Hi, we need a small benchtop dispensing robot: it moves a syringe over a work piece in three straight axes while an outside dispenser does the pushing. The buyers are labs and small assembly shops that put it in a glove box or behind a guard on a bench. They run it themselves and pay for their own repairs, so wear parts should be few, alike and reachable. I expect 500 a year, and it should cost us no more than about €1,700 to build, bought parts included.

It must cover 200 x 200 mm with 50 mm of lift, at 500 mm/s across and 200 mm/s up and down, with 3 kg of work and fixture and 1 kg at the tool. It should come back to a point within 0.05 mm. Fixture plates locate on four 4 mm pins, 46 mm apart across and 50 mm front to back; they're held with M4 screws, placed where it suits you. Syringes are the 30 and 55 ml barrels, 24.8 mm outside, changed by hand without tools. Without its fixture the machine may be 400 mm wide and 500 mm high, 550 mm deep when parked and 750 mm at full reach. Keep it under 20 kg. Mains is 100 to 240 V, 320 W at most, and IP20 is enough. We need eight 24 V inputs and eight outputs. A stop or an open guard must take power off every motor, and the operator must be able to start it from outside the guard. With power off, the tool must neither drop nor rise.

We mill, turn, weld, print, cut and fold sheet, and powder coat in house. Around us are suppliers for castings, mouldings, extrusions, forgings, springs, plating, anodising and populated circuit boards.

The designer's answer:

## What the brief loads

I take 4 m/s² across and 3 m/s² vertically. At 4 m/s² an axis reaches 500 mm/s in 31 mm (0.5²/8), so most of a 200 mm stroke runs at full speed. The loads are 30 N on the fixture and 10 N at the syringe. A dispensed bead needs stiffness more than strength.

## Which axis moves what

| Layout | At the brief's limits | Result |
|---|---|---|
| Portal over a moving table | A head about 100 wide with 200 travel needs 300 clear; two 45 mm posts make 390 of the 400 allowed, with no room for a drive at the beam's end. The posts also stand in the way of gloved hands | Out |
| Cross table under a fixed head | The lower slide carries the upper one, its motor and a moving cable, under the needle | Out |
| Table left to right, head on a fixed arm | The arm must span the whole 200 mm field, and hangs over it even when parked, in the way of hands that load the work | Out |
| Table left to right, head on a ram | Parks at 498 deep, and nothing electric rides on the table | Chosen |

The plan is a T: the X bed lies across the front, with column and cabinet behind. The ram slides in an arm on the column, and the head on its end carries Z. The needle works from 6 to 206 mm ahead of the base, so the user's fixture reaches out from the table under it.

## Belts across, a screw down

A 10 mm lead screw would turn at 3,000 rpm for 500 mm/s, where a stepper on 24 V has little torque left. A 20-tooth, 2 mm pitch pulley moves 40 mm a turn and needs 750 rpm. Belts also cost less. X and Y use the same type of motor, belt, pulley, idler, tensioner and clamp, so one set of spares serves both.

Z uses an 8 mm ball screw with 10 mm lead, at 1,200 rpm. For the same torque it gives over three times the thrust of that pulley, after its own losses, which helps the slide to stay put without power.

| Axis | Needed | Motor gives at speed / peak | Guide load |
|---|---|---|---|
| X | 3.85 kg x 4 + 5 N drag = 20 N | 31 / 94 N | 30 N x 138 mm = 4.1 N m on one long 15 mm block |
| Y | 4.4 kg x 4 + 5 N drag = 23 N | 31 / 94 N | about 10 N m on two short 15 mm blocks |
| Z | about 25 N | 60 / 210 N | 10 N x 90 mm = 0.9 N m on one 12 mm block |

The masses include the rotor's share. X and Y thrust is 0.2 and 0.6 N m on a 6.37 mm pitch radius; torque at speed is an estimate still to be tested.

## A table that reaches through a slot

The table's tongue leaves the base through a slot that a guard narrows to 8 mm, to keep fingers off the belt. There the tongue is 6.6 thick, with 0.7 clear above and below. Bending is small: 30 N x 109 mm over a 62 x 6.6 section gives 7 MPa. To limit sag, the tongue is 18 deep on both sides of the slot. The fixture lies 2.5 above the cover.

## A ram on blocks 53 mm apart

The arm beam is 309 long. Less 200 stroke and 7 at each end for buffer and overrun, 95 remains for two 42 mm blocks, so their centres stand 53 apart. The tool load alone tips them with 10 N x 368 mm = 3.7 N m; head and ram bring this to about 10 N m, or 190 N a block before its share of the weight. A longer arm would spread the blocks, but I keep the last 50 mm of parked depth for the conduit's bend and for hands.

The ram is a hollow 80 x 23 section (I about 66,000 mm⁴). Under 10 N at the needle it bends about 0.03 mm; the blocks' give adds to that.

## A tool that stays where it is

Slide and tool weigh 4 to 14 N. A brake would add cost and a wire, so a tension spring pulls 7 N at the top and 12 N at the bottom. The worst imbalance is 12 - 4 = 8 N. I estimate drag and motor detent at 12 N.

Open below, the head would miss IP20, which has to keep out a 12.5 mm ball. So a floor is welded into its cover, 2 above the parked tool bar. Its slot leaves 12 behind the slide. The spring passes through a bay of 20.5 x 19 beside the slide, which is wide enough for the ball while the spring is still above it. But the ball gets in over the bar only once the slide is 10.5 down, and by then the spring's lower post leaves it 10.8 to the bay's edge. With the posts 10 higher, that would be 19.

The syringe sits in a slit collar with a 25.4 bore and a 22 mm hand knob. Closing to 24.8 takes π x 0.6 = 1.9 mm out of the 3 mm slit, so it grips before the slit shuts. A relief opposite the slit leaves a 1.5 mm leaf as the hinge.

## Pieces for 500 a year

Castings or moulded covers would need costly tools, and castings would still need machined rail seats. Extrusion dies cost far less, and one channel serves both X bed and arm.

| Pieces | Material | Process | What it asks of the shape |
|---|---|---|---|
| X bed, arm beam | 6063-T6 | one extruded channel, sawn and milled | rail seat and drive pocket in one set-up |
| Column, ram | 6063-T6 | hollow extrusions, sawn and milled | constant section, screw bosses in the column |
| Chassis | 6061-T6, 10 mm | laser-cut, then machined | flat, windows for motor and drivers |
| Table, head and motor plates, Z slide, tool bar, nut bracket, spring anchor, end plates and blocks, conduit hood, tensioners, belt clamps, stop blocks | 6061-T6 | milled from plate | few set-ups, locating grooves |
| Syringe holder | 7075-T6 | milled | 500 MPa yield for the thin hinge; its fatigue over many syringe changes has still to be worked out |
| Covers, cabinet, tray, guards, flags | DC01, 1.5 mm | laser-cut, folded where needed | one inside radius, 1.5, for most bends |
| Clamp plates, bearing retainer | S355, 3 mm | laser-cut | flat |
| Idler shafts | 42CrMo4 | turned | pressed at one end |
| Bearing spacer, spring posts | stainless 303 | turned from bar | plain diameters |
| Z spring | spring steel | coiled | full loops |
| Five boards | FR4 | etched and populated | screwed to standoffs |

Rails, ball screw, motors, pulleys, belts, bearings, switches, buffers, 24 V supply, inlet, fan, buttons and connectors are bought.

## Power, stop circuit and leads

Mains ends in the cabinet. Three driver boards hang under the X bed, and a gap pad leads each bridge's heat into the aluminium: 2.1 W x 21 K/W is about 44 K of rise, an estimate to be tested.

Two force-guided relays in series feed the drivers. The stop button and the guard each open both relay circuits. The guard connects to a socket at the back. A shorting plug there would let the robot run unguarded, so it is delivered without one: the drives stay off until a guard's switch, or one on the glove box's ports, is connected. The same socket takes a start button from outside.

Only the Z motor and Z switch leads move. They cross to the head in a 10 mm conduit with a plug at each end, changed from outside. It is 470 long and needs 430 at full reach.

## Building and reaching it again

1. Build the X axis on the bench, bolt it to the chassis, and add the drivers from below.
2. Add column and arm beam with its motor, then rail, leads, belt, ram and arm cover.
3. Fit tray, supply, boards, cabinet and control panel.
4. Slide on the base housing; fit table and top cover.
5. Build the head on the ram, then fit covers, syringe holder and conduit. The head's cover goes on and comes off with the slide at the top, where the spring is clear of the floor.

The X belt's jack screw and pulley screw are reached through 5.5 mm holes in the base's ends. A hatch in the column reaches the Y motor.

## Check against the brief

| Target | Verdict |
|---|---|
| 200 x 200 x 50 mm | Met: those strokes, plus 1 mm to each buffer |
| 500 and 200 mm/s | To be tested: thrust margin rests on estimated torque |
| 3 kg and 1 kg | To be tested for sag at the fixture's far edge and the needle |
| Return within 0.05 mm | To be tested |
| 400 wide | Met: 327 over the rigid parts; the conduit's loop is to be tested |
| 550 parked, 750 at full reach | Met: 498, from the table's front to the arm's rear, and about 670 over the rigid parts |
| 500 high | To be tested: head 408, conduit about 450 with the ram 30 mm out from home, but its loop moves |
| Under 20 kg | Met: 17 kg |
| 100 to 240 V, 320 W | Met: the supply takes that range, and its load runs through a 6.3 A fuse, rated for 6.3 x 24 = 151 W, or about 180 W from the mains at 85% efficiency |
| IP20 | Met: the widest gap in the head's floor is the 12 behind the slide, with only 24 V inside, and IP20 has to keep out a 12.5 mm ball. The table slot is 8, the cabinet's vents are 4.5 at most, and connectors close its ports |
| Fixture pins; syringe without tools | Met: 46 x 50, with four M4 threads between them; 25.4 bore closes on 24.8 |
| Eight inputs, eight outputs | To be tested: the IO board has a 25-pole port for them, but its circuit isn't drawn here and must be before release |
| Stop, guard, outside start | To be tested, with the guard socket empty and with a guard's switch in it |
| Tool stays without power | To be tested: 8 N against an estimated 12 N |
| Wear parts few, alike, reachable | Alike in part: X and Y share belt, pulley and idler, but their guide blocks differ. Reach is to be tried: the Y belt comes out only with hood, arm cover, front plate and ram off |
| 500 a year | Not shown: it takes no moulds or casting patterns, but 25 milled pieces a machine make 12,500 a year, whose machine hours have to be worked out |
| €1,700 | Not costed: prices of bought parts, boards and dies, and hours for the rest, must be added up first. Belts, the shared channel and drive parts, folded covers and the spring serve it |

These weak spots stay open:
- The motors have no encoders, so a lost step shows only at the next homing. The buyer must be asked whether homing before each piece will do, or encoders are needed.
- The table slot is open, and drips can enter: the tongue needs a groove ahead of it.
- The Y blocks stand close together: their give at the needle has to be calculated, and the arm lengthened if it is too much.
- After a stop from full speed the ram may run on about 20 mm, and at home the head closes to 6 mm from the arm. The robot therefore needs its guard, with the switch connected. How far off the guard's door must stand follows from the stopping time, still to be measured.

design.py (build123d, millimetres) builds the pieces and their assembly, and ends with product, the parts list, where each made piece names the folder of its shop programs. Its other words: bodies: what moves as one, the first standing still; joins: how the copies of a body hold; joints: a tree, each at 0 in the pose drawn; flexible: thin and springy; stops: copies that meet at the end of a range; couples: gears, screws, belts and cables; springs: their two ends; cables: drawn only; order: each copy with the way it comes from, and how far; show: about six seconds of the product at work; in_place: wound, tied or threaded where it sits; carries: the load of its use; yearly: how many are made in a year; spec: the ratings, loads, sizes and flows of such a product; drives: what moves each axis; tools: tool points with their payload; unit: two parts of one bought reducer or screw. Part 1 of 4:

FILE: design.py
"""Benchtop dispensing robot with three slides: a table (X) on the base, a ram (Y) in the arm, a tool slide (Z) in the head."""

import functools
import math
from typing import NamedTuple

from build123d import *


UP, DOWN, LEFT, RIGHT, FRONT, BACK = (0, 0, 1), (0, 0, -1), (-1, 0, 0), (1, 0, 0), (0, -1, 0), (0, 1, 0)
ABOVE, BELOW = (Align.CENTER, Align.CENTER, Align.MIN), (Align.CENTER, Align.CENTER, Align.MAX)
CUT, BOTH = Mode.SUBTRACT, (-1, 1)

# Shop standards
SHEET, BEND, SEAM = 1.5, 1.5, 0.2  # all covers; inside radius; gap at a seam
FOLD = SHEET + BEND
THICK_SHEET = 3  # clamp plates and bearing retainer
PLATE, LEAD_IN, KEY, KEY_PLAY = 8, 0.4, 1, 0.1  # milled plates; chamfer at bores; depth and play of locating grooves
PITCH = {3: 0.5, 4: 0.7, 5: 0.8}
CLEARANCE = {3: 3.4, 4: 4.5, 5: 5.5}  # ISO 273, medium
COUNTERBORE = {3: 6, 4: 8, 5: 10}
SUNK_HEAD, SUNK_HOLE, SUNK_RELIEF = 6.72, 5, (4.2, 0.5)  # ISO 10642 M3; a hole that leaves a land in the sheet; room for the cone under it
WASHER = (4.3, 9, 0.8)  # ISO 7089 M4
CLINCH_HOLE, DOWEL, DOWEL_L, DOWEL_TIGHT, DOWEL_SLIP = 4.2, 4, 12, 3.98, 4.05

# Travel, and where the axes stand
X_TRAVEL, Y_TRAVEL, Z_TRAVEL = 200, 200, 50
OVERRUN = 1  # from each end of the working stroke to its buffer
TABLE_X = -9
RAM_OUT = 30  # from home

# Base
BASE_W, BASE_D, BASE_H, FOOT_H = 327, 112, 95, 10
OPENING, REAR_STRIP, COVER_LIP, SLOT_H = 296, 12, 11, 10
GUARD_Y, GUARD_LEG, GUARD_GAP, GUARD_SCREW, KEY_HOLE = 2, 14, 8, (115, 11.5), 5.5
NOTCH_X, NOTCH_H = (79, 102), 1.5
PANEL_SCREW_X, PANEL_SCREW_Z = 86, 58.5
COVER_SCREW_Y = (7, 93)
FOOT_D, FOOT_STUD, FOOT_X, FOOT_Y = 17, 10, 130.5, 14
REAR_FOOT_X, REAR_FOOT_Y = 38, 326
CHASSIS_T, BED_L, BED_SCREW_X, BED_DOWEL_X = 10, 320, (60, 150), 110
CHANNEL_W, CHANNEL_H, WEB, WALL, LIP_W, LIP_SCREW = 109, 50, 8, 5, 13, 46  # one profile for X bed and arm beam
TUNNEL_W, TUNNEL_Z, REAR_TUNNEL_Z = 52, (31, 48), (45, 62)  # cable ways from base to column, and on to the cabinet
WINDOW_PLAY, BOTTOM_SCREW_X = 1.2, 105  # round what comes out through the chassis
X_DUCT, X_DUCT_D = (79, 95), 12  # the X switch's lead goes through the deck with its plug, right at the switch and below the flag's path
BASE_TOP = FOOT_H + BASE_H
CHASSIS_Z = FOOT_H + SHEET
FLOOR_Z = CHASSIS_Z + CHASSIS_T
X_DECK = FLOOR_Z + CHANNEL_H
GUARD_TOP = BASE_TOP - COVER_LIP - GUARD_GAP

# Belt drive of X and Y, from the middle of the belt on the deck; the motor is at -x and the rail at -y
SPAN, RAIL_OFFSET, RAIL_SEAT = 240, 35, 1
TEETH, BELT_PITCH, BELT_T, BELT_W, BELT_Z = 20, 2, 1.4, 9, 8.5  # 2GT
PULLEY_D, FLANGE_D, FLANGE_T, HUB_H, BELT_PLAY = 12.2, 16, 0.8, 6.4, 0.5
POCKET, SLIDE_T, SLIDE_W, SLIDE_X, LUG_T, LUG_W, LUG_TOP = 3, 5, 35, (-8, 16), 6, 12, 11  # tensioner, about the idler
SLIDE_SCREW, JACK_Z, TAKE_UP = (6, 13), 7, 2
SLACK = 5  # each belt passes a flange once its pulleys stand 4.1 closer
KEY_WAY, KEY_NOTCH = (11, 3), (6, 2.5)  # to the drive pulley's set screw: width and depth in the deck; radius and height in the end block
CLAMP_L, CLAMP_NOSE, CLAMP_Y, CLAMP_Z, CLAMP_R, CLAMP_SCREW = 22, 12, (-2, 3, 11, 18), 3, 3.5, (6.5, 14.5)
CLAMP_RISE, CLAMP_ROOM = 3, (0.2, 0.5)  # its roof reaches into a pocket of table or ram, with this play along and across the belt
CLAMP_PLATE_L, CLAMP_PLAY, DOG, DOG_HOLE = 16, 0.6, (2, 1.5), 2.2  # the dog point of ISO 4028 M3 carries the plate
TOOTH_D, TOOTH_IN, CLAMP_TEETH = 1.1, 0.2, 7  # the round gap for a 2GT tooth, and how far its centre lies in the metal
CLAMP_SLOT, CLAMP_ROOF = (PULLEY_D / 2, PULLEY_D / 2 + BELT_T + THICK_SHEET + CLAMP_PLAY), BELT_Z + BELT_W / 2 + 0.1
IDLER_BEARING = (4, 9, 4, 5.6)  # the idler's two 684 bearings: bore, outside, width, and the inner ring's shoulder
CLIP_GROOVE, CLIP_T = 3.2, 0.8  # DIN 7993 A: a wire ring, pushed on along the shaft
PRESS = 0.03  # interference of the idler's shaft
IDLER_SEAT, CLIP_Z = BELT_Z - IDLER_BEARING[2], BELT_Z + IDLER_BEARING[2] + 0.1
PULLEY_FOOT = BELT_Z - BELT_W / 2 - BELT_PLAY - FLANGE_T - HUB_H
BUFFER_D, BUFFER_L, BUFFER_STUD = 10, 6, 5
END_ROOM = BUFFER_L + OVERRUN
STOP_L, STOP_W, STOP_H, STOP_HOLES = 24, 9, 11, (0, 7)
SWITCH_L, SWITCH_HOLES, SWITCH_FOOT, FLAG_HOLES, FLAG_DROP = 25, 19, 3, 9, 11.5
X_BELT_Y, X_RAIL_L, Y_BELT_X, Y_RAIL_L, Z_RAIL_L = 67, 270, -21, 308, 120


class Guide(NamedTuple):
    """A miniature profile rail and its block."""
    rail_w: float
    rail_h: float
    pitch: float
    block_w: float
    block_l: float
    height: float
    under: float
    holes: tuple
    thread: float


class Motor(NamedTuple):
    """A stepper with a NEMA face."""
    frame: float
    length: float
    holes: float
    pilot: float
    shaft: float
    shaft_l: float
    flat_from: float


MGN15H = Guide(15, 10, 40, 32, 58.8, 16, 4, (25, 25), 4)
MGN15C = Guide(15, 10, 40, 32, 42, 16, 4, (20, 25), 4)
MGN12H = Guide(12, 8, 25, 27, 45.4, 13, 3, (20, 20), 3.5)
NEMA23 = Motor(56.4, 41, 47.14, 38.1, 6.35, 20.6, WEB + PULLEY_FOOT)  # the pulley's D-bore sits on the end of the flat
NEMA17 = Motor(42.3, 40, 31, 22, 5, 24, 4)
RAIL_SINK, MOTOR_THREAD, MOTOR_FLANGE, SHAFT_FLAT, MOTOR_SOCKET = 4.5, 4.8, 5, 0.5, (4, 7.5)
BLOCK_TOP = MGN15H.height - RAIL_SEAT
CLAMP_TOP = BLOCK_TOP + CLAMP_RISE
CLAMP_POCKET = CLAMP_L / 2 + CLAMP_ROOM[0], (CLAMP_Y[0] - CLAMP_ROOM[1], CLAMP_Y[-1] + CLAMP_ROOM[1])  # half its length, and its two sides
X_SEAT = (-RAIL_OFFSET - MGN15H.rail_w / 2, -RAIL_OFFSET + MGN15H.rail_w / 2 + 1)  # each rail lies against one shoulder of its seat
Y_SEAT = (Y_BELT_X + RAIL_OFFSET - MGN15C.rail_w / 2 - 1, Y_BELT_X + RAIL_OFFSET + MGN15C.rail_w / 2)
Z_SEAT = (-MGN12H.rail_w / 2, MGN12H.rail_w / 2 + 1)

# Table
TABLE_W, TABLE_H, TABLE_T, TABLE_FRONT, TABLE_D, RIB = 62, 21, 6, -73, 58, 8
TABLE_PINS, PIN_OUT, RIB_ROOT, BETWEEN_RIBS = 46, 5, 1, (TABLE_FRONT + RIB, TABLE_FRONT + TABLE_D - RIB)
TABLE_REAR, FIXTURE_X, FIXTURE_Y = 94, 15, (-57, -42)
BELLY, BELLY_FRONT, HAUNCH, HAUNCH_REAR, BLOCK_GRIP = 5, -62, 13, 50, 6.6  # the tongue is 18 deep on both sides of the slot
NECK_FRONT, NECK_REAR, NECK_PLAY = -SHEET, (GUARD_Y + 2 * SHEET, FOLD), 0.7  # it is thin only where it passes guard and cover
NECK_Z = (GUARD_TOP + NECK_PLAY - X_DECK - BLOCK_TOP, GUARD_TOP + GUARD_GAP - NECK_PLAY - X_DECK - BLOCK_TOP)
BLOCK_SHOULDER = X_BELT_Y - RAIL_OFFSET - MGN15H.block_w / 2
END_BLOCK_X, END_BLOCK_H = X_TRAVEL / 2 + TABLE_W / 2 + END_ROOM, BASE_TOP - SHEET - X_DECK
END_BLOCK_Y, END_SCREW_Y = (3.5, 108), (18, 102)

# Column and cabinet
COLUMN_W, COLUMN_Y, COLUMN_TOP = 110, 113, 272
MOUNT_Y, MOUNT_Z = 121, (141, 261)  # two screws in the right side, for an accessory's bracket
COLUMN_D, COLUMN_WALL, BOSS, COLUMN_SCREW_X, COLUMN_DOWEL_X = 100, 4, 12, 35, 46.5
HATCH_X, HATCH_Z = (-49, 11), (160, 240)  # the Y motor and its plug are reached through here
CABINET_REAR, CABINET_SCREW_Z, SILL_SCREW_Y = 342, (50, 150, 250), (270, 325)
RETURN, TRAY_X, TRAY_FLANGE, TRAY_SCREW_X = 18, 19.5, 28, 38
SUPPLY, SUPPLY_AT, SUPPLY_HOLES, SUPPLY_THREAD = (30, 115, 215), (276.5, 161.5), (50, 150), 3  # no screw may go deeper into its case
INLET, INLET_AT, INLET_HOLES = (28, 45, 47), (-28, 62), 60  # IEC 60320 C14
FAN, FAN_T, FAN_AT, FAN_HOLES = 40, 10, (-26, 200), 32
CONTROL_AT = (-28, 139)  # the socket for guard switch and start box
GROMMET_Y, GROMMET_Z, GROMMET_HOLE = (236, 282), 38, 14
EARTH_AT, EARTH_X, PANEL_EARTH, FLOOR_EARTH = (318, 36), 6, (305, 110), (-5, 305)  # studs on tray, rear wall and control panel, and a screw in the chassis
EARTH_STUD, LUG_SHEET, LUG_L, LOCK_WASHER = 4, 0.8, 11, 0.5  # each lug lies on a toothed washer, and that on bare metal: the coat is masked there
VENT, VENT_PITCH, VENT_Y, VENT_Z = (4, 44), 10, 275, (60, 215)
STOP_AT, STOP_D, STOP_OUT = (308, 248), 29, 24
START_AT, PURGE_AT, SELECTOR_AT, SELECTOR = (268, 205), (294, 205), (268, 248), (24, 20)
BUTTON_HOLE, BUTTON_DEPTH = 16.2, 28
COLUMN_REAR = COLUMN_Y + COLUMN_D
INNER = COLUMN_W / 2 - SHEET

# Boards: size, mounting holes, and the sockets from the middle of the board
BOARD_T, BOARD_R, BOARD_HOLE, SOCKET_H, TRAY_POST = 1.6, 2, 3.2, {"XH": 7, "VH": 11}, 8
DRIVER_POST, POST_STUD, POST_THREAD = 8, 6, 5  # hexagon spacer M3: body, stud, and the thread in the body, of which the screw takes 4.4
DRIVER_SIZE, DRIVER_HOLES, DRIVER_X, DRIVER_Y = (60, 50), ((-26, 26), (-21, 21)), (-52, 14, 80), 47
DRIVER_SOCKETS = {"motor": ("VH", -14, 18), "step": ("XH", 1.5, 18), "power": ("VH", 15.5, 18)}
BRIDGE_AT, GAP_PAD = (-13, -6), (20, 9)  # behind each bridge a pad, squeezed 1, leads its heat into the X bed
BOARD_Y, MOTION_Z, IO_Z = 284, 207.5, 100
MOTION_SIZE, MOTION_HOLES = (110, 115), ((-50, 36), (-52.5, 52.5))
MOTION_SOCKETS = {"x home": ("XH", -34, 45), "z step": ("XH", -34, 34), "y step": ("XH", -34, 23), "x step": ("XH", -34, 12), "y home": ("XH", -34, -4), "z home": ("XH", -34, -14),
                  "start": ("XH", -14, 30), "purge": ("XH", -1.25, 30), "selector": ("XH", -8, -16), "link": ("XH", -4, 49)}
MOTION_PORTS = {"pendant": (32, 32, 14, 25), "serial": (-4, 32, 14, 25), "usb": (-36, 14, 14, 0)}  # along the rear edge; length and width of the opening; studs apart
IO_SIZE, IO_HOLES = (110, 90), ((-50, 36), (-40, 40))
IO_SOCKETS = {"supply": ("VH", -40, -38), "z power": ("VH", -20, 20), "y power": ("VH", -20, 8), "x power": ("VH", -20, -4), "link": ("XH", -4, -31), "stop": ("XH", 24, -27),
              "control": ("XH", 8, -39), "fan": ("XH", 26, -39)}
IO_PORTS = {"io": (0, 54, 14, 47.1)}
PORT_H, D_SUB_BACK = 6.3, 9.12  # D-sub, IEC 60807-3: its axis above the board, and its studs behind the flange

# Arm and ram
ARM_W, ARM_R, ARM_FRONT, ARM_REAR, END_ROUND, FRONT_PLATE_T = 120, 6, 102, 425, 2, 6
STRAP, STRAP_AT, STRAP_EYE, STRAP_FOOT, STRAP_L, STRAP_ANGLE = (3.6, 1.2), (274, 310), (8, 2), 16, 70, 25  # the tie for the air hose, open
TIE_Y, TIE_Z, TIE_HOLES, TIE_LOOP = (210, 330), (20, 9), 10, 4.2  # cable ties in the beam's walls, left and right
Y_MOTOR_Y, ARM_SCREW_X, ARM_SCREW_Y, END_SCREW_X = 156, 48, (125, 230, 335), 44
RAM_W, RAM_H, RAM_SIDE, RAM_WALL, RAM_FLOOR, RAM_SCREW, RAM_GAP = 80, 23, 8, 4, 5, (36, 6), 1.5
RAM_RIB, RAM_GRIP, SPIGOT = (4, 2), 4.6, (21, 1.5)  # the shoulder for the blocks; the spot-faced floor under their screws; the milled front end
Y_FLAG_Y = 360
DUCT_Y, DUCT_R, DUCTS = 193, 3.2, (((-48.5, -28.5), 11.5), ((42, 48.5), 14))  # the left duct passes a three-way VH plug; the right one, outside the flag's path, an XH plug
CABLE_GUARD_Y, CABLE_GUARD_FOOT, CABLE_GUARD_TONGUE = (183, 402), (16, 18.5), (13, 6)  # from and to; its foot, across and along; its tongue in the lip's notch, wide and high
CABLE_GUARD_POST, CABLE_GUARD_POSTS = 8, ((195, 28), (290, 9), (360, 28))  # standoffs to the beam's left wall: length; y and height over the deck
HOOD_X, HOOD_Y, HOOD_D, HOOD_H, HOOD_ROOF, HOOD_ROOM, HOOD_SCREW, HOOD_SOCKET_X = (-54, 22), 390, (18, 27), 24, 3, 19.4, 13, 6
SOCKET_D, SOCKET_OUT, SOCKET_TAIL, SOCKET_NUT, PLUG_GRIP, PLUG_L, CONDUIT = 16, 11, 5, 2.5, 5, 26, 10  # IEC 61076-2-106, M16 x 0.75
LIP_NOTCHES, NOTCH_R = (((33.5, 48.5), (Y_FLAG_Y - 13, Y_FLAG_Y + RAM_OUT + 15)), ((-48.5, -33.5), (HOOD_Y - 7.5, HOOD_Y + 7.5))), 5
Y_DECK = COLUMN_TOP + WEB
ARM_TOP = COLUMN_TOP + CHANNEL_H + SHEET
BEAM_FRONT, BEAM_REAR = ARM_FRONT + FRONT_PLATE_T, ARM_REAR - PLATE
RAM_Z = Y_DECK + BLOCK_TOP
RAM_REAR = BEAM_REAR - END_ROOM - RAM_OUT
RAM_STOP = BEAM_FRONT + END_ROOM + Y_TRAVEL - RAM_OUT
Y_BLOCKS = (RAM_STOP + MGN15C.block_l / 2, RAM_REAR - MGN15C.block_l / 2)
Y_CLAMP = Y_TRAVEL / 2 - RAM_OUT
RAM_SHOULDER = Y_BELT_X + RAIL_OFFSET - MGN15C.block_w / 2
RIB_X = (RAM_SHOULDER - RAM_RIB[0], RAM_SHOULDER)

# Head
HEAD_W, HEAD_R, HEAD_FRONT, HEAD_REAR, HEAD_BOTTOM, HEAD_TOP = 96, 8, 12, 120, 244, 408
HEAD_NOTCH, HEAD_SCREW_Z = (79, 12), 355
HEAD_STEP_Y, HEAD_STEP_Z, HEAD_SOCKET = 66, 326.5, (-16, 393.5)
COVER_PLAY, PLATE_LEAD_IN, EAR_LEAD_IN = 0.25, 0.8, 2  # a side, between the cover and the plates that it slides over
MOTOR_PLATE_Z, MOTOR_PLATE_T, MOTOR_PLATE_FRONT, EAR_D, MOTOR_PLATE_SCREW, REAR_SCREW_X = 369, 12, 15, 15, 17, 34
SCREW_Y, Z_SPAN, Z_BELT_W, Z_BELT_Z, Z_TAKE_UP = 26, 70, 6, 393, 1.2
SCREW_D, SCREW_LEAD, SCREW_TIP, NUT, NUT_FLANGE, NUT_HOLES = 8, 10, 260, (18, 24), (31, 20, 4), 25  # ball screw 0810
SCREW_BEARING, SPACER_H, SPACER_BORE, RETAINER, RETAINER_HOLES = (6, 13, 5, 8.2, 10.8), 3.5, 6.1, (32, 22), 10.5  # 686
NIP = 0.4  # the outer rings stand out of their seat by this, and by 0.16 at their narrowest (ISO 492), so the retainer always bears on them
SHIM = 0.1  # between the outer rings, so that the locknut takes the play out of the pair
NUT_FLOAT, PLATE_FLOAT = 0.6, 0.4  # nut and motor plate find their places with the slide at the top, and are tightened there
Z_SLIDE_W, Z_BLOCK_Z, Z_FLAG_Z, Z_STOP_Z, BRACKET_Z, BRACKET_T, BRACKET_SCREW = 48, 328, 300, 269, 322, 12, 19.5
POST_D, POST_L, POST_BORE, POST_NECK, POST_GROOVE, POST_Z, SPRING_D, SPRING_WIRE = 6, 14, 3.2, (4.8, 1.5), 11, (275, 390), 16, 1
HEAD_SLOT, SPRING_BAY = (-29, 25.5), (44.5, (32.5, 51.5))  # in the head's floor: from and to, for slide and flag; the right end and the two sides, for the spring
ANCHOR, ANCHOR_HOLES = (8, 20, 24), 12
HEAD_INNER = HEAD_W / 2 - SHEET
PLATE_HALF = HEAD_INNER - COVER_PLAY
BEARING_SEAT = 2 * SCREW_BEARING[2] + SHIM - NIP
HEAD_PLATE_Y = HEAD_STEP_Y - PLATE
Z_SLIDE_REAR = HEAD_PLATE_Y + RAIL_SEAT - MGN12H.height
Z_SLIDE_Y = Z_SLIDE_REAR - PLATE / 2
Z_SLIDE_TOP = MOTOR_PLATE_Z - END_ROOM
MOTOR_PLATE_TOP = MOTOR_PLATE_Z + MOTOR_PLATE_T
BEARING_TOP = MOTOR_PLATE_T + NIP
LOCKNUT_Z, LOCKNUT_H = BEARING_TOP + SPACER_H, 3
PULLEY_SEAT = Z_BELT_Z - Z_BELT_W / 2 - BELT_PLAY - FLANGE_T - MOTOR_PLATE_Z
Z_STOP_X = Z_SLIDE_W / 2 - STOP_W / 2

# Tool bar and syringe holder
BAR_W, BAR_FRONT, BAR_TOP, BAR_CHAMFER, BAR_HOLES = 76, 14, 251, 3, (15, 50)
BAR_REAR, BAR_SCREW_X = 49.5, 16
HOLDER_W, HOLDER_L, HOLDER_H, HOLDER_NECK, HOLDER_WALL, HOLDER_WINDOW = 40, 69, 29, 31, 6, (29, 21)
BARREL_D, BARREL_OUT, BARREL_WALL, SLIT = 25.4, 50, 2, 3  # syringe barrels of 30 and 55 ml, from 24.8; the slit shuts at a bore of 24.3, before the hinge yields
HINGE, HINGE_L, HINGE_R = 1.5, 8, 4.5  # a relief in the bore makes the wall opposite the slit a leaf
JAW_SWING = 2  # the stud's hole is a slot this much longer: the front jaw moves 1.5 across the stud as it shuts
LEDGE = (3, 2)  # reaches under the tool bar and sets the holder square
KNOB_D, KNOB_H, KNOB_AT, KNOB_STUD = 22, 19, (14.5, -11.5), 30
BAR_Z = BAR_TOP - PLATE / 2
BARREL_AT = (BARREL_WALL + BARREL_D / 2 - HOLDER_W / 2, -BARREL_OUT)
FIELD_Y = BAR_FRONT - BARREL_OUT + RAM_OUT - Y_TRAVEL / 2  # the middle of the needle's stroke, where the work lies


def pair(half, middle=0):
    return middle - half, middle + half


def facing(way, point):
    """A place at the point, with its z along the way."""
    return Location(Plane(point, x_dir=(1, 0, 0) if way[0] == 0 else (0, 1, 0), z_dir=way))


# Locating grooves, each in the piece that has it
RAM_GROOVE = pair((SPIGOT[0] + KEY_PLAY) / 2, RAM_Z + RAM_H / 2 - HEAD_BOTTOM)
HEAD_PLATE_GROOVE = pair((PLATE + PLATE_FLOAT) / 2, HEAD_PLATE_Y + PLATE / 2 - SCREW_Y)
BRACKET_GROOVE = pair((BRACKET_T + KEY_PLAY) / 2, BRACKET_Z + BRACKET_T / 2 - BAR_TOP + KEY)
SLIDE_GROOVE = pair((PLATE + KEY_PLAY) / 2, Z_SLIDE_Y - BAR_FRONT)

# Where the pieces stand
BASE = Location((0, 0, FOOT_H))
TOP_COVER = Location((0, 0, BASE_TOP))
REAR_PANEL = Location((0, BASE_D, FOOT_H))
CHASSIS = Location((0, 0, CHASSIS_Z))
X_DRIVE = Location((0, X_BELT_Y, X_DECK))
Y_DRIVE = Location((Y_BELT_X, Y_MOTOR_Y + SPAN / 2, Y_DECK), (0, 0, 90))
DRIVES = (X_DRIVE, Y_DRIVE)
MOTORS = [drive * Pos(-SPAN / 2, 0, -WEB) for drive in DRIVES]
STATORS = [MOTORS[0] * Rot(0, 0, -90), MOTORS[1]]
ROTORS = [motor * Rot(0, 0, 180) for motor in MOTORS]
PULLEYS = [rotor * Pos(0, 0, WEB + BELT_Z) for rotor in ROTORS]
IDLERS = [drive * Pos(SPAN / 2, 0, 0) for drive in DRIVES]
CLAMPS = [X_DRIVE * Pos(TABLE_X, 0, 0), Y_DRIVE * Pos(Y_CLAMP, 0, 0)]
X_RAIL = X_DRIVE * Pos(0, -RAIL_OFFSET, -RAIL_SEAT)
X_BLOCK = X_RAIL * Pos(TABLE_X, 0, 0)
TABLE = Location((TABLE_X, 0, X_DECK + BLOCK_TOP))
END_BLOCKS = [Location((s * (END_BLOCK_X + PLATE / 2), 0, X_DECK)) for s in BOTH]
GUARD = Location((0, GUARD_Y, X_DECK))
COLUMN = Location((0, COLUMN_Y, FLOOR_Z))
CABINET = Location((0, CABINET_REAR, FOOT_H))
PANEL = Location((-INNER, COLUMN_REAR - BOSS, CHASSIS_Z))
TRAY = Location((TRAY_X, COLUMN_REAR, FLOOR_Z))
DRIVERS = [Location(Plane((x, DRIVER_Y, X_DECK - WEB - DRIVER_POST), BACK, DOWN)) for x in DRIVER_X]
MOTION_BOARD, IO_BOARD = (facing(LEFT, (TRAY_X + SHEET - TRAY_POST, BOARD_Y, z)) for z in (MOTION_Z, IO_Z))
STOP_BUTTON, START_BUTTON, PURGE_BUTTON, SELECTOR_SWITCH = (facing(LEFT, (-COLUMN_W / 2, *at)) for at in (STOP_AT, START_AT, PURGE_AT, SELECTOR_AT))
POWER_SUPPLY = Location((TRAY_X + SHEET, *SUPPLY_AT))
MAINS_INLET = facing(BACK, (INLET_AT[0], CABINET_REAR, INLET_AT[1]))
CABINET_FAN = facing(FRONT, (FAN_AT[0], CABINET_REAR - SHEET, FAN_AT[1]))
CONTROL_SOCKET = facing(BACK, (CONTROL_AT[0], CABINET_REAR - SHEET, CONTROL_AT[1]))
EARTHS = [facing(LEFT, (TRAY_X + SHEET, *EARTH_AT)), facing(FRONT, (EARTH_X, CABINET_REAR, EARTH_AT[1])), facing(RIGHT, (-COLUMN_W / 2, *PANEL_EARTH))]
LUGS = [*(stud * Pos(0, 0, SHEET) for stud in EARTHS), Location((*FLOOR_EARTH, FLOOR_Z))]
GROMMETS = [facing(LEFT, (TRAY_X + SHEET, y, GROMMET_Z)) for y in GROMMET_Y]
BEAM = Location((0, BEAM_FRONT, Y_DECK))
Y_RAIL = Location((Y_BELT_X + RAIL_OFFSET, (BEAM_FRONT + BEAM_REAR) / 2, Y_DECK - RAIL_SEAT), (0, 0, 90))
Y_BLOCK = [Location((Y_RAIL.position.X, y, Y_RAIL.position.Z), (0, 0, 90)) for y in Y_BLOCKS]
FRONT_PLATE, REAR_PLATE, ARM_COVER = (Location((0, y, COLUMN_TOP)) for y in (ARM_FRONT, BEAM_REAR, BEAM_FRONT))
HOSE_TIE = Location((ARM_W / 2, *STRAP_AT))
TIES = [Location((s * (CHANNEL_W / 2 - WALL), y, Y_DECK + z), (0, 0, 90 - 90 * s)) for s, z in zip(BOTH, TIE_Z) for y in TIE_Y]
CABLE_GUARD = Location((WALL + CABLE_GUARD_POST - SHEET - CHANNEL_W / 2, CABLE_GUARD_Y[0], Y_DECK))
HOOD = Location((0, HOOD_Y, ARM_TOP))
RAM = Location((0, HEAD_STEP_Y - KEY, RAM_Z))
HEAD = Location((0, HEAD_FRONT, HEAD_BOTTOM))
HEAD_LID = Location((0, HEAD_FRONT, HEAD_TOP - SHEET))
HEAD_FLOOR = Location((0, HEAD_FRONT, BAR_TOP + OVERRUN + 1))
HEAD_BACK = Location((0, HEAD_REAR, HEAD_STEP_Z))
HEAD_PLATE = Location((0, HEAD_PLATE_Y, HEAD_BOTTOM))
MOTOR_PLATE = Location((0, SCREW_Y, MOTOR_PLATE_Z))
ON_BEARINGS = MOTOR_PLATE * Pos(0, 0, BEARING_TOP)
Z_RAIL = Location(Plane((0, HEAD_PLATE_Y + RAIL_SEAT, HEAD_BOTTOM + 2 + Z_RAIL_L / 2), UP, FRONT))
Z_BLOCK = Location(Plane((0, HEAD_PLATE_Y + RAIL_SEAT, Z_BLOCK_Z), UP, FRONT))
Z_MOTOR = Location((0, SCREW_Y + Z_SPAN, MOTOR_PLATE_Z), (0, 0, 180))
Z_PULLEYS = [Location((0, SCREW_Y + Z_SPAN, Z_BELT_Z), (0, 0, 180)), Location((0, SCREW_Y, Z_BELT_Z), (180, 0, 0))]
Z_SLIDE = Location((0, Z_SLIDE_Y, BAR_TOP - KEY))
BRACKET = Location((0, SCREW_Y, BRACKET_Z))
BAR = Location((0, BAR_FRONT, BAR_TOP))
KNOB = facing(FRONT, (KNOB_AT[0], BAR_FRONT - HOLDER_L, BAR_TOP + KNOB_AT[1]))
SPRING_ANCHOR = Location(((Z_SLIDE_W - ANCHOR[0]) / 2, Z_SLIDE_Y, MOTOR_PLATE_TOP))
POSTS = [facing(RIGHT, (Z_SLIDE_W / 2, Z_SLIDE_Y, z)) for z in POST_Z]
SPRING_ENDS = [(post * Pos(0, s * POST_NECK[0] / 2, POST_GROOVE)).position for post, s in zip(POSTS, BOTH)]  # the hooks bear on the far sides of the necks
SPRING_L = (SPRING_ENDS[1] - SPRING_ENDS[0]).length
SOCKETS = [facing(BACK, (HEAD_SOCKET[0], HEAD_REAR - SHEET, HEAD_SOCKET[1])), facing(UP, (HOOD_SOCKET_X, HOOD_Y, ARM_TOP + HOOD_H - HOOD_ROOF))]
PLUGS = [place * Pos(0, 0, SOCKET_OUT) for place in SOCKETS]
BALL_NUT = BRACKET * Rot(180, 0, 0)
STOPS = [Location(Plane((RAM_W / 2 - STOP_W / 2, RAM_STOP + STOP_L / 2, RAM_Z), BACK, DOWN)),
         Location(Plane((Z_STOP_X, HEAD_PLATE_Y, Z_STOP_Z), DOWN, FRONT)),
         Location(Plane((Z_STOP_X, Z_SLIDE_REAR, Z_STOP_Z + STOP_L + END_ROOM + Z_TRAVEL), UP, BACK))]
BUFFERS = [*(facing((-s, 0, 0), (s * END_BLOCK_X, X_BELT_Y - RAIL_OFFSET, X_DECK + BLOCK_TOP + HAUNCH / 2)) for s in BOTH),
           STOPS[0] * facing(LEFT, (-STOP_L / 2, 0, STOP_H / 2)), facing(FRONT, (-RAM_SCREW[0], BEAM_REAR, RAM_Z + RAM_H / 2)),
           STOPS[1] * facing(LEFT, (-STOP_L / 2, 0, STOP_H / 2)), facing(DOWN, (0, Z_SLIDE_Y, MOTOR_PLATE_Z))]
FLAGS = [Location(Plane((TABLE_X, TABLE_REAR, X_DECK + BLOCK_TOP + TABLE_T / 2), LEFT, BACK)),
         Location(Plane((RAM_W / 2, Y_FLAG_Y, RAM_Z + TABLE_T / 2), BACK, RIGHT)),
         Location(Plane((-Z_SLIDE_W / 2, Z_SLIDE_Y - 1, Z_FLAG_Z), DOWN, LEFT))]
SWITCHES = [Location((X_TRAVEL / 2, TABLE_REAR + SHEET / 2, X_DECK)),
            Location((RAM_W / 2 + SHEET / 2, Y_FLAG_Y + RAM_OUT, Y_DECK), (0, 0, 90)),
            Location(Plane((-Z_SLIDE_W / 2 - SHEET / 2, HEAD_PLATE_Y, Z_FLAG_Z), DOWN, FRONT))]
FEET = [facing(DOWN, (s * x, y, FOOT_H)) for x, y in ((FOOT_X, FOOT_Y), (REAR_FOOT_X, REAR_FOOT_Y)) for s in BOTH]
BED_DOWELS = [facing(UP, (s * BED_DOWEL_X, BASE_D / 2 - LIP_SCREW, FLOOR_Z)) for s in BOTH]
FOOT_DOWELS, TOP_DOWELS = ([facing(UP, (s * COLUMN_DOWEL_X, COLUMN_REAR - BOSS / 2, z)) for s in BOTH] for z in (FLOOR_Z, COLUMN_TOP))
TABLE_DOWELS = [TABLE * facing(UP, (s * TABLE_PINS / 2, y, TABLE_H)) for y in (TABLE_FRONT + RIB / 2, TABLE_FRONT + TABLE_D - RIB / 2) for s in BOTH]


class Screws(NamedTuple):
    """Like screws that hold one piece. Each seat is where the thread begins, with z toward the head; grip is what lies under the head."""
    piece: str
    size: int
    length: float
    grip: float
    seats: list
    body: str


FASTENERS = []


def screws(kind, size, length, grip, way, points, on=Location(), body="frame"):
    FASTENERS.append(Screws(f"{kind} screw M{size}x{length}", size, length, grip, [on * facing(way, p) for p in points], body))
    return FASTENERS[-1]


def grid(xs, ys, zs):
    """All points with these coordinates; each is a number or several."""
    xs, ys, zs = (v if isinstance(v, (tuple, list)) else [v] for v in (xs, ys, zs))
    return [(x, y, z) for x in xs for y in ys for z in zs]


def rail_holes(guide, length):
    count = int((length - 10) // guide.pitch) + 1
    return [((k - (count - 1) / 2) * guide.pitch, 0, 0) for k in range(count)]


def block_holes(guide):
    return grid(pair(guide.holes[0] / 2), pair(guide.holes[1] / 2), guide.height)


COLUMN_HOLES = (pair(COLUMN_SCREW_X), (COLUMN_Y + BOSS / 2, COLUMN_REAR - BOSS / 2))
BED_SCREWS = screws("Cap", 4, 12, 5.5, DOWN, grid([s * x for x in BED_SCREW_X for s in BOTH], pair(LIP_SCREW, BASE_D / 2), FLOOR_Z))
COLUMN_SCREWS = screws("Cap", 5, 16, 4.5, DOWN, grid(*COLUMN_HOLES, FLOOR_Z))
BEAM_SCREWS = screws("Cap", 5, 16, 5, UP, grid(*COLUMN_HOLES, COLUMN_TOP))
RAIL_SCREWS = [screws("Cap", 3, 12, MGN15H.rail_h - RAIL_SINK, UP, rail_holes(MGN15H, length), rail) for rail, length in ((X_RAIL, X_RAIL_L), (Y_RAIL, Y_RAIL_L))]
MOTOR_SCREWS = [screws("Cap", 4, 12, MOTOR_FLANGE, DOWN, grid(pair(NEMA23.holes / 2), pair(NEMA23.holes / 2), 0), motor) for motor in MOTORS]
SLIDE_SCREWS = [screws("Cap", 3, 10, SLIDE_T, UP, grid(SLIDE_SCREW[0], pair(SLIDE_SCREW[1]), -POCKET), idler) for idler in IDLERS]
JACK_SCREWS = [screws("Cap", 3, 16, PLATE + TAKE_UP, RIGHT, [(SLIDE_X[1], 0, JACK_Z)], idler) for idler in IDLERS]
PULLEY_SCREWS = [screws("Set", 3, 5, 5, RIGHT, [(motor.shaft / 2 - SHAFT_FLAT, 0, -(width + HUB_H) / 2 - BELT_PLAY - FLANGE_T)], pulley, body)
                 for pulley, motor, width, body in zip(PULLEYS + Z_PULLEYS, (NEMA23, NEMA23, NEMA17, NEMA17), (BELT_W, BELT_W, Z_BELT_W, Z_BELT_W), ("x rotor", "y rotor", "z rotor", "z screw"))]
CLAMP_SCREWS = [screws("Cap", 3, length, grip, UP, grid(pair(CLAMP_SCREW[0]), CLAMP_SCREW[1], CLAMP_TOP), clamp, body)
                for clamp, length, grip, body in zip(CLAMPS, (10, 25), (TABLE_T - CLAMP_RISE, RAM_H - CLAMP_RISE - 3.5), ("table", "ram"))]
BELT_SCREWS = [screws("Dog", 3, 8, 8, BACK, [(0, CLAMP_SLOT[1] - CLAMP_PLAY - DOG[1], BELT_Z)], clamp, body) for clamp, body in zip(CLAMPS, ("table", "ram"))]
SWITCH_SCREWS = [screws("Button", 3, 8, SWITCH_FOOT, UP, grid(pair(SWITCH_HOLES / 2), 0, 0), switch, body) for switch, body in zip(SWITCHES, ("frame", "frame", "ram"))]
FLAG_SCREWS = [screws("Button", 3, 6, SHEET, UP, grid(pair(FLAG_HOLES / 2), 0, 0), flag, body) for flag, body in zip(FLAGS, ("table", "ram", "slide"))]
STOP_SCREWS = [screws("Cap", 3, 12, 7, UP, grid(STOP_HOLES, 0, 0), stop, body) for stop, body in zip(STOPS, ("ram", "ram", "slide"))]
TABLE_SCREWS = screws("Cap", 3, 10, BLOCK_GRIP, UP, block_holes(MGN15H), X_BLOCK, "table")
END_BLOCK_SCREWS = [screws("Cap", 3, 20, 13, UP, grid(0, END_SCREW_Y, 0), block) for block in END_BLOCKS]
GUARD_SCREWS = screws("Button", 3, 8, SHEET, UP, grid((0, *pair(GUARD_SCREW[0])), GUARD_SCREW[1], X_DECK))
RAM_SCREWS = [screws("Cap", 3, 8, RAM_GRIP, UP, block_holes(MGN15C), block, "ram") for block in Y_BLOCK]
END_SCREWS = [screws("Cap", 3, length, grip, way, grid(pair(END_SCREW_X), y, COLUMN_TOP + WEB / 2) + grid(pair(ARM_SCREW_X), y, COLUMN_TOP + CHANNEL_H - WEB / 2))
              for length, grip, way, y in ((10, 3, FRONT, BEAM_FRONT), (12, 4.5, BACK, BEAM_REAR))]
HEAD_PLATE_SCREWS = screws("Cap", 4, 16, PLATE - KEY, FRONT, grid(pair(RAM_SCREW[0]), 0, pair(RAM_SCREW[1], RAM_H / 2)), RAM, "ram")
Z_RAIL_SCREWS = screws("Cap", 3, 10, MGN12H.rail_h - RAIL_SINK, UP, rail_holes(MGN12H, Z_RAIL_L), Z_RAIL, "ram")
Z_SLIDE_SCREWS = screws("Cap", 3, 8, 5, UP, block_holes(MGN12H), Z_BLOCK, "slide")
MOTOR_PLATE_SCREWS = screws("Cap", 4, 20, MOTOR_PLATE_T - KEY, UP, grid(pair(MOTOR_PLATE_SCREW), HEAD_PLATE_Y + PLATE / 2, MOTOR_PLATE_Z + KEY), body="ram")
Z_MOTOR_SCREWS = screws("Cap", 3, 16, MOTOR_PLATE_T, UP, grid(pair(NEMA17.holes / 2), pair(NEMA17.holes / 2), 0), Z_MOTOR, "ram")
RETAINER_SCREWS = screws("Button", 3, 8, NIP + THICK_SHEET, UP, grid(pair(RETAINER_HOLES), 0, MOTOR_PLATE_T), MOTOR_PLATE, "ram")
NUT_SCREWS = screws("Cap", 3, 10, NUT_FLANGE[2], UP, grid(pair(NUT_HOLES / 2 * math.cos(math.radians(30))), pair(NUT_HOLES / 4), 0), BALL_NUT, "slide")
BRACKET_REAR = Z_SLIDE_Y - PLATE / 2 + KEY - SCREW_Y
BRACKET_FRONT = MOTOR_PLATE_FRONT - SCREW_Y
BRACKET_SCREWS = screws("Cap", 4, 25, 19, FRONT, grid(pair(BRACKET_SCREW), BRACKET_REAR, BRACKET_T / 2), BRACKET, "slide")
ANCHOR_SCREWS = screws("Cap", 3, 20, 14, UP, grid(0, pair(ANCHOR_HOLES / 2), 0), SPRING_ANCHOR, "ram")
POST_SCREWS = [screws("Cap", 3, 20, POST_L, UP, [(0, 0, 0)], post, body) for post, body in zip(POSTS, ("slide", "ram"))]
BAR_SCREWS = screws("Cap", 4, 12, 3, DOWN, grid(pair(BAR_SCREW_X), 0, 0), Z_SLIDE, "slide")
DRIVER_SCREWS = [screws("Button", 3, 6, BOARD_T, UP, grid(*DRIVER_HOLES, 0), driver) for driver in DRIVERS]
BOARD_SCREWS = [screws("Button", 3, 6, BOARD_T, UP, grid(*holes, 0), board) for board, holes in ((MOTION_BOARD, MOTION_HOLES), (IO_BOARD, IO_HOLES))]
SUPPLY_SCREWS = screws("Button", 4, 5, SHEET + WASHER[2], LEFT, grid(0, pair(SUPPLY_HOLES[0] / 2), pair(SUPPLY_HOLES[1] / 2)), POWER_SUPPLY)
TRAY_FOOT_SCREWS = screws("Button", 4, 8, SHEET, UP, grid(TRAY_SCREW_X, (255, 305), FLOOR_Z))
TRAY_BACK_SCREWS = screws("Button", 4, 8, SHEET, BACK, grid(TRAY_SCREW_X, COLUMN_REAR, (100, 200)))
EARTH_SCREWS = screws("Button", 4, 8, LOCK_WASHER + LUG_SHEET, UP, [(0, 0, 0)], LUGS[3])
INLET_SCREWS = screws("Button", 3, 8, 3, UP, grid(0, pair(INLET_HOLES / 2), 0), MAINS_INLET)
FAN_SCREWS = screws("Button", 3, 16, SHEET, DOWN, grid(pair(FAN_HOLES / 2), pair(FAN_HOLES / 2), 0), CABINET_FAN)
REAR_PANEL_SCREWS = screws("Button", 4, 8, SHEET, BACK, grid(pair(PANEL_SCREW_X) + pair(END_BLOCK_X), BASE_D - SHEET, PANEL_SCREW_Z))
BOTTOM_SCREWS = screws("Button", 4, 8, SHEET, DOWN, grid(pair(BOTTOM_SCREW_X), BASE_D / 2 + LIP_SCREW, CHASSIS_Z))
SIDE_SCREWS = [screws("Button", 3, 8, SHEET, (s, 0, 0), grid(s * INNER, COLUMN_REAR - BOSS / 2, CABINET_SCREW_Z)) for s in BOTH]
SILL_SCREWS = [screws("Button", 3, 8, SHEET, (s, 0, 0), grid(s * INNER, SILL_SCREW_Y, CHASSIS_Z + CHASSIS_T / 2)) for s in BOTH]
RETURN_SCREWS = screws("Button", 3, 6, SHEET, LEFT, grid(-INNER, CABINET_REAR - RETURN + 6.5, CABINET_SCREW_Z))
ARM_COVER_SCREWS = screws("Button", 3, 8, SHEET, UP, grid(pair(ARM_SCREW_X), ARM_SCREW_Y, ARM_TOP - SHEET))
HOOD_SCREWS = screws("Cap", 3, 30, HOOD_H - 1.5, UP, grid(-ARM_SCREW_X, pair(HOOD_SCREW, HOOD_Y), ARM_TOP - SHEET))
CABLE_GUARD_SCREWS = screws("Button", 3, 8, WALL, LEFT, [(WALL - CHANNEL_W / 2, y, Y_DECK + z) for y, z in CABLE_GUARD_POSTS])
TIE_SCREWS = screws("Button", 3, 6, STRAP_EYE[1], RIGHT, [(0, 0, 0)], HOSE_TIE)
HEAD_BACK_SCREWS = screws("Button", 3, 8, SHEET, BACK, grid(pair(REAR_SCREW_X), HEAD_REAR - SHEET, MOTOR_PLATE_Z + MOTOR_PLATE_T / 2), body="ram")
EAR_SCREWS = [screws("Button", 3, 8, SHEET + COVER_PLAY, (s, 0, 0), [(s * PLATE_HALF, HEAD_REAR - SHEET - EAR_D / 2, MOTOR_PLATE_Z + MOTOR_PLATE_T / 2)], body="ram") for s in BOTH]
FRONT_SCREWS = screws("Button", 4, 8, SHEET, FRONT, grid(pair(PANEL_SCREW_X), SHEET, PANEL_SCREW_Z))
MOUNT_SCREWS = screws("Button", 4, 6, 0, RIGHT, grid(COLUMN_W / 2, MOUNT_Y, MOUNT_Z))
COVER_SCREWS = [screws("Countersunk", 3, 8, SHEET, UP, grid(0, COVER_SCREW_Y, END_BLOCK_H), block) for block in END_BLOCKS]
HEAD_SCREWS = [screws("Button", 3, 8, SHEET + COVER_PLAY, (s, 0, 0), [(s * PLATE_HALF, HEAD_PLATE_Y + PLATE / 2, HEAD_SCREW_Z)], body="ram") for s in BOTH]
HOLDER_SCREWS = screws("Cap", 4, 12, HOLDER_WALL, FRONT, grid(pair(BAR_HOLES[0] / 2), BAR_FRONT, BAR_Z), body="slide")  # a ball-end driver turns them, at 20 degrees over the collar

DRIVER_POSTS = [seat * Pos(0, 0, -DRIVER_POST) for row in DRIVER_SCREWS for seat in row.seats]
TRAY_POSTS = [seat * Pos(0, 0, -TRAY_POST) for row in BOARD_SCREWS for seat in row.seats]
GUARD_POSTS = [seat * Pos(0, 0, -CABLE_GUARD_POST) for seat in CABLE_GUARD_SCREWS.seats]
CLINCH_NUTS = [seat * Pos(0, 0, -SHEET) * Rot(180, 0, 0) for seat in RETURN_SCREWS.seats + INLET_SCREWS.seats + TIE_SCREWS.seats]


# Features
def rectangle(xs, ys, radius=0, mode=Mode.ADD):
    """A rectangle between two x and two y, in the open sketch."""
    with Locations((sum(xs) / 2, sum(ys) / 2)):
        size = abs(xs[1] - xs[0]), abs(ys[1] - ys[0])
        RectangleRounded(*size, radius, mode=mode) if radius else Rectangle(*size, mode=mode)


def block(xs, ys, zs, mode=Mode.ADD):
    """A box between two x, two y and two z, in the open part."""
    with Locations((sum(xs) / 2, sum(ys) / 2, sum(zs) / 2)):
        Box(abs(xs[1] - xs[0]), abs(ys[1] - ys[0]), abs(zs[1] - zs[0]), mode=mode)


def disc(d, z0, z1, mode=Mode.ADD):
    with Locations((0, 0, (z0 + z1) / 2)):
        Cylinder(d / 2, abs(z1 - z0), mode=mode)


def within(piece, places):
    """The places as the piece that stands there sees them."""
    return Locations(*(piece.inverse() * place for place in places))


def bore(d, depth, lead_in=LEAD_IN):
    """A fitting hole with its lead-in, below each open place."""
    disc(d, -depth, 0, CUT)
    Cone(d / 2, d / 2 + lead_in, lead_in, align=BELOW, mode=CUT)


def thread(size, reach):
    """A blind tapped hole for a screw that goes in so far, below each open place."""
    depth = math.ceil(2 * (reach + 1.5 * PITCH[size])) / 2
    disc(size, -depth, 0, CUT)
    disc(size - PITCH[size], -depth - 2 * PITCH[size], 0, CUT)


def tap(piece, *rows, through=0):
    """Tapped holes for these screws: blind, or through a wall that thick."""
    for row in rows:
        with within(piece, row.seats):
            disc(row.size, -through, 0, CUT) if through else thread(row.size, row.length - row.grip)


def drill(piece, *rows, counterbore=0):
    """Clearance holes for these screws, counterbored so deep."""
    for row in rows:
        with within(piece, row.seats):
            disc(CLEARANCE[row.size], 0, row.grip, CUT)
            if counterbore:
                disc(COUNTERBORE[row.size], row.grip, row.grip + counterbore, CUT)


def folded(*corners, radius=BEND):
    """The section of folded sheet whose outside runs through the corners, turning left."""
    points = [Vector(*c) for c in corners]
    lefts = [Vector(-(b - a).Y, (b - a).X).normalized() * SHEET for a, b in zip(points, points[1:])]
    inner = [points[0] + lefts[0], *(p + a + b for p, a, b in zip(points[1:], lefts, lefts[1:])), points[-1] + lefts[-1]]
    with BuildSketch(mode=Mode.PRIVATE) as section:
        Polygon(*points, *inner[::-1], align=None)
        for line, r in ((points, radius + SHEET), (inner, radius)):
            fillet([v for v in section.vertices() if any((Vector(v) - p).length < 1e-6 for p in line[1:-1])], r)
    return section.sketch


def across(y):
    """The plane of x and z at that y; it faces the front."""
    return Plane.XZ.offset(-y)


def channel():
    """The profile of X bed and arm beam, with the outside of its web on y = 0."""
    with BuildSketch(mode=Mode.PRIVATE) as section:
        rectangle(pair(CHANNEL_W / 2), (0, CHANNEL_H))
        rectangle(pair(CHANNEL_W / 2 - WALL), (WEB, CHANNEL_H - WEB), mode=CUT)
        rectangle(pair(CHANNEL_W / 2 - LIP_W), (WEB, CHANNEL_H), mode=CUT)
        fillet(section.vertices(), 1)
    return section.sketch


def cut_drive(piece, k):
    """What a deck needs for its belt drive: the motor's pilot, a way for the key to its pulley, the tensioner's pocket, and the threads for them, the rail and the switch."""
    with within(piece, [MOTORS[k] * Rot(180, 0, 0)]):
        bore(NEMA23.pilot + 0.1, WEB)
    with within(piece, [DRIVES[k]]):
        block((-SPAN, -SPAN / 2), pair(KEY_WAY[0] / 2), (-KEY_WAY[1], 0), CUT)
    with BuildSketch(Plane(piece.inverse() * IDLERS[k])) as pocket:
        rectangle((SLIDE_X[0] - SLACK, SLIDE_X[1] + TAKE_UP), pair(SLIDE_W / 2 + KEY_PLAY), 5.5)
    extrude(pocket.sketch, -POCKET, mode=CUT)
    tap(piece, MOTOR_SCREWS[k], SWITCH_SCREWS[k], through=WEB)
    tap(piece, SLIDE_SCREWS[k], through=WEB - POCKET)
    tap(piece, RAIL_SCREWS[k], through=WEB - RAIL_SEAT)


def cut_clamp_pocket(piece, k, run_out=0):
    """The pocket for a belt clamp's roof, in the underside of table or ram; it may run out at the clamp's back"""
    half, (nose, back) = CLAMP_POCKET
    with BuildSketch(Plane(piece.inverse() * CLAMPS[k]).offset(CLAMP_TOP)) as pocket:
        rectangle(pair(half), (nose, back + run_out), CLAMP_R)
    extrude(pocket.sketch, -CLAMP_RISE, mode=CUT)

# Base
def make_chassis():
    """The T-shaped plate that carries X bed, column and cabinet; X motor and drivers come out through its windows"""
    with BuildPart() as part:
        with BuildSketch() as plan:
            rectangle(pair(BED_L / 2), (FOLD + 0.5, BASE_D - SHEET - 0.5))
            rectangle(pair(INNER), (BASE_D / 2, CABINET_REAR - FOLD - 0.5))
            fillet(plan.vertices(), 3)
            with Locations(*grid(DRIVER_X, DRIVER_Y, 0)):
                RectangleRounded(DRIVER_SIZE[1] + 2 * WINDOW_PLAY, DRIVER_SIZE[0] + 2 * WINDOW_PLAY, 3, mode=CUT)
            half = NEMA23.frame / 2 + WINDOW_PLAY
            rectangle(pair(half, -SPAN / 2), (X_BELT_Y - half - MOTOR_SOCKET[0], X_BELT_Y + half), 5, CUT)
        extrude(amount=CHASSIS_T)
        drill(CHASSIS, BED_SCREWS, COLUMN_SCREWS, counterbore=6)
        tap(CHASSIS, BOTTOM_SCREWS, TRAY_FOOT_SCREWS, EARTH_SCREWS, through=CHASSIS_T)
        tap(CHASSIS, *SILL_SCREWS)
        with within(CHASSIS, FEET):
            disc(4, -SHEET - CHASSIS_T, -SHEET, CUT)
        with within(CHASSIS, BED_DOWELS + FOOT_DOWELS):
            bore(DOWEL_TIGHT, DOWEL_L / 2 + 1.5)
    return part.part


def make_x_bed():
    """The channel, web up, with rail and belt on its back; motor and drivers hang under it"""
    middle = BASE_D / 2 - X_BELT_Y
    with BuildPart() as part:
        with BuildSketch(Plane.YZ):
            with Locations(Location((middle, 0), 180)):
                add(channel())
        extrude(amount=BED_L / 2, both=True)
        block(pair(BED_L / 2), X_SEAT, (-RAIL_SEAT, 0), CUT)
        with BuildSketch(across(middle + CHANNEL_W / 2)):
            rectangle(pair(TUNNEL_W / 2), [z - X_DECK for z in TUNNEL_Z], 6)
        extrude(amount=WALL, mode=CUT)
        cut_drive(X_DRIVE, 0)
        tap(X_DRIVE, BED_SCREWS, GUARD_SCREWS, *END_BLOCK_SCREWS, through=WEB)
        with within(X_DRIVE, DRIVER_POSTS):
            disc(3, -WEB, 0, CUT)
        tap(X_DRIVE, FRONT_SCREWS, REAR_PANEL_SCREWS, through=WALL)
        with within(X_DRIVE, [seat * Rot(180, 0, 0) for seat in BED_DOWELS]):
            bore(DOWEL_SLIP, WEB)
        with within(X_DRIVE, [Location((*X_DUCT, X_DECK))]):
            bore(X_DUCT_D, WEB)
    return part.part


def make_base_housing():
    """Front, ends, end strips and bottom in one folded piece, which slides on from the front. The reliefs at its corners stay open"""
    half, low, high = BASE_W / 2, FOLD, BASE_H - FOLD
    slot = BASE_H - COVER_LIP - SLOT_H
    with BuildPart() as part:
        with BuildSketch(Plane.XY.offset(low + SEAM)):
            add(folded((-half, BASE_D), (-half, 0), (half, 0), (half, BASE_D)))
        extrude(amount=high - low - 2 * SEAM)
        with BuildSketch(across(FOLD + SEAM)):
            add(folded((half, 0), (half, BASE_H), (OPENING / 2, BASE_H)))
            mirror(about=Plane.YZ)
        extrude(amount=FOLD + SEAM - BASE_D)
        with BuildSketch(Plane.YZ):
            add(folded((0, BASE_H), (0, 0), (BASE_D - SHEET - SEAM, 0)))
        extrude(amount=half - FOLD - SEAM, both=True)
        for s in BOTH:
            block((s * OPENING / 2, s * (half - FOLD - SEAM)), (SHEET + SEAM, BASE_D), (BASE_H - SHEET, BASE_H))
        with BuildSketch(across(0)):
            rectangle(pair(OPENING / 2), (slot, BASE_H))
            rectangle(NOTCH_X, pair(NOTCH_H, slot), 1)
        extrude(amount=-SHEET, mode=CUT)
        drill(BASE, FRONT_SCREWS, BOTTOM_SCREWS)
        with within(BASE, JACK_SCREWS[0].seats + PULLEY_SCREWS[0].seats):
            disc(KEY_HOLE, 0, half, CUT)  # the key reaches the jack screw and the pulley's set screw through the ends
        with within(BASE, FEET[:2]):
            disc(CLEARANCE[4], -SHEET, 0, CUT)
    return part.part


def make_top_cover():
    with BuildPart() as part:
        with BuildSketch(Plane.YZ):
            add(folded((BASE_D - REAR_STRIP - 2 * SEAM, 0), (0, 0), (0, -COVER_LIP)))
        extrude(amount=OPENING / 2 - 2 * SEAM, both=True)
        with within(TOP_COVER, [seat for row in COVER_SCREWS for seat in row.seats]):
            Cone(SUNK_HEAD / 2 - SHEET, SUNK_HEAD / 2, SHEET, align=ABOVE, mode=CUT)
            disc(SUNK_HOLE, 0, SHEET, CUT)
    return part.part


def make_rear_panel():
    """Closes the base at the back; its fold is the strip behind the top cover."""
    half, strip = BASE_W / 2 - SHEET - SEAM, OPENING / 2 - SEAM
    with BuildPart() as part:
        with BuildSketch(Plane.YZ):
            add(folded((0, SHEET), (0, BASE_H), (-REAR_STRIP, BASE_H)))
        extrude(amount=strip, both=True)
        with BuildSketch(across(0)) as ears:
            rectangle(pair(half), (SHEET, BASE_H - SHEET - SEAM), BEND)
            rectangle(pair(strip + SHEET), (BASE_H - FOLD - SHEET, BASE_H), mode=CUT)
        extrude(amount=SHEET)
        with BuildSketch(across(0)):
            rectangle(pair(INNER + 4), (0, FLOOR_Z - FOOT_H + 0.5))
            rectangle(pair(TUNNEL_W / 2 + 2), (TUNNEL_Z[0] - FOOT_H - 2, TUNNEL_Z[1] - FOOT_H + 2), 6)
        extrude(amount=SHEET, mode=CUT)
        drill(REAR_PANEL, REAR_PANEL_SCREWS)
    return part.part


def make_end_block():
    """Stands across each end of the X bed: it carries a buffer, the jack screw and the top cover"""
    with BuildPart() as part:
        with BuildSketch(Plane.YZ):
            rectangle(END_BLOCK_Y, (0, END_BLOCK_H))
            with Locations((X_BELT_Y, KEY_NOTCH[1] - KEY_NOTCH[0])):
                Circle(KEY_NOTCH[0], mode=CUT)
        extrude(amount=PLATE / 2, both=True)
        drill(END_BLOCKS[1], END_BLOCK_SCREWS[1], counterbore=END_BLOCK_H - END_BLOCK_SCREWS[1].grip)
        drill(END_BLOCKS[1], JACK_SCREWS[0])
        tap(END_BLOCKS[1], COVER_SCREWS[1])
        with within(END_BLOCKS[1], COVER_SCREWS[1].seats):
            disc(SUNK_RELIEF[0], -SUNK_RELIEF[1], 0, CUT)
        with within(END_BLOCKS[1], [BUFFERS[1]]):
            disc(3, -PLATE, 0, CUT)
    return part.part


def make_slot_guard():
    """Narrows the slot to 8, which keeps a finger 20 or more from the belt (ISO 13857)"""
    with BuildPart() as part:
        with BuildSketch(Plane.YZ):
            add(folded((0, GUARD_TOP - X_DECK), (0, 0), (GUARD_LEG, 0)))
        extrude(amount=END_BLOCK_X - 0.5, both=True)
        drill(GUARD, GUARD_SCREWS)
    return part.part


def make_table_carriage():
    """A tongue that reaches out through the slot, with two ribs that lift a fixture above the top cover; pins place the fixture and four screws hold it."""
    roots = [*((y, TABLE_T) for y in (*BETWEEN_RIBS, HAUNCH_REAR)), (TABLE_FRONT + TABLE_D, HAUNCH)]
    with BuildPart() as part:
        with BuildSketch(Plane.YZ) as side:
            rectangle((TABLE_FRONT, TABLE_REAR), (0, TABLE_T))
            rectangle((TABLE_FRONT, TABLE_FRONT + TABLE_D), (0, TABLE_H))
            rectangle((BETWEEN_RIBS[1], HAUNCH_REAR), (0, HAUNCH))
            rectangle((BELLY_FRONT, BLOCK_SHOULDER), (-BELLY, 0))
            rectangle(BETWEEN_RIBS, (TABLE_T, TABLE_H), mode=CUT)
            fillet([v for v in side.vertices() if (round(v.X), round(v.Y)) in roots], RIB_ROOT)
            rectangle((NECK_FRONT, NECK_REAR[0]), (-BELLY, NECK_Z[0]), mode=CUT)
            rectangle((NECK_FRONT, NECK_REAR[1]), (NECK_Z[1], HAUNCH), mode=CUT)
        extrude(amount=TABLE_W / 2, both=True)
        drill(TABLE, TABLE_SCREWS, counterbore=HAUNCH - BLOCK_GRIP)
        cut_clamp_pocket(TABLE, 0)
        drill(TABLE, CLAMP_SCREWS[0])
        tap(TABLE, FLAG_SCREWS[0])
        with within(TABLE, TABLE_DOWELS):
            bore(DOWEL_TIGHT, DOWEL_L - PIN_OUT + 1)
        with Locations(*grid(pair(FIXTURE_X), FIXTURE_Y, 0)):
            disc(4, -BELLY, TABLE_T, CUT)  # M4 for the fixture
    return part.part


# Belt drive
def make_tensioner():
    """Slides in the deck's pocket with the idler; a jack screw draws it by its lug and two screws lock it"""
    with BuildPart() as part:
        with BuildSketch(Plane.XY.offset(-POCKET)):
            rectangle(SLIDE_X, pair(SLIDE_W / 2), 5.5)
            with Locations(*grid(SLIDE_SCREW[0] + (SLACK - TAKE_UP) / 2, pair(SLIDE_SCREW[1]), 0)):
                SlotCenterToCenter(SLACK + TAKE_UP, CLEARANCE[3], mode=CUT)
        extrude(amount=SLIDE_T)
        block((SLIDE_X[1] - LUG_T, SLIDE_X[1]), pair(LUG_W / 2), (0, LUG_TOP))
        tap(IDLERS[0], JACK_SCREWS[0], through=LUG_T)
        with Locations((0, 0, SLIDE_T - POCKET)):
            bore(IDLER_BEARING[0], SLIDE_T)
    return part.part
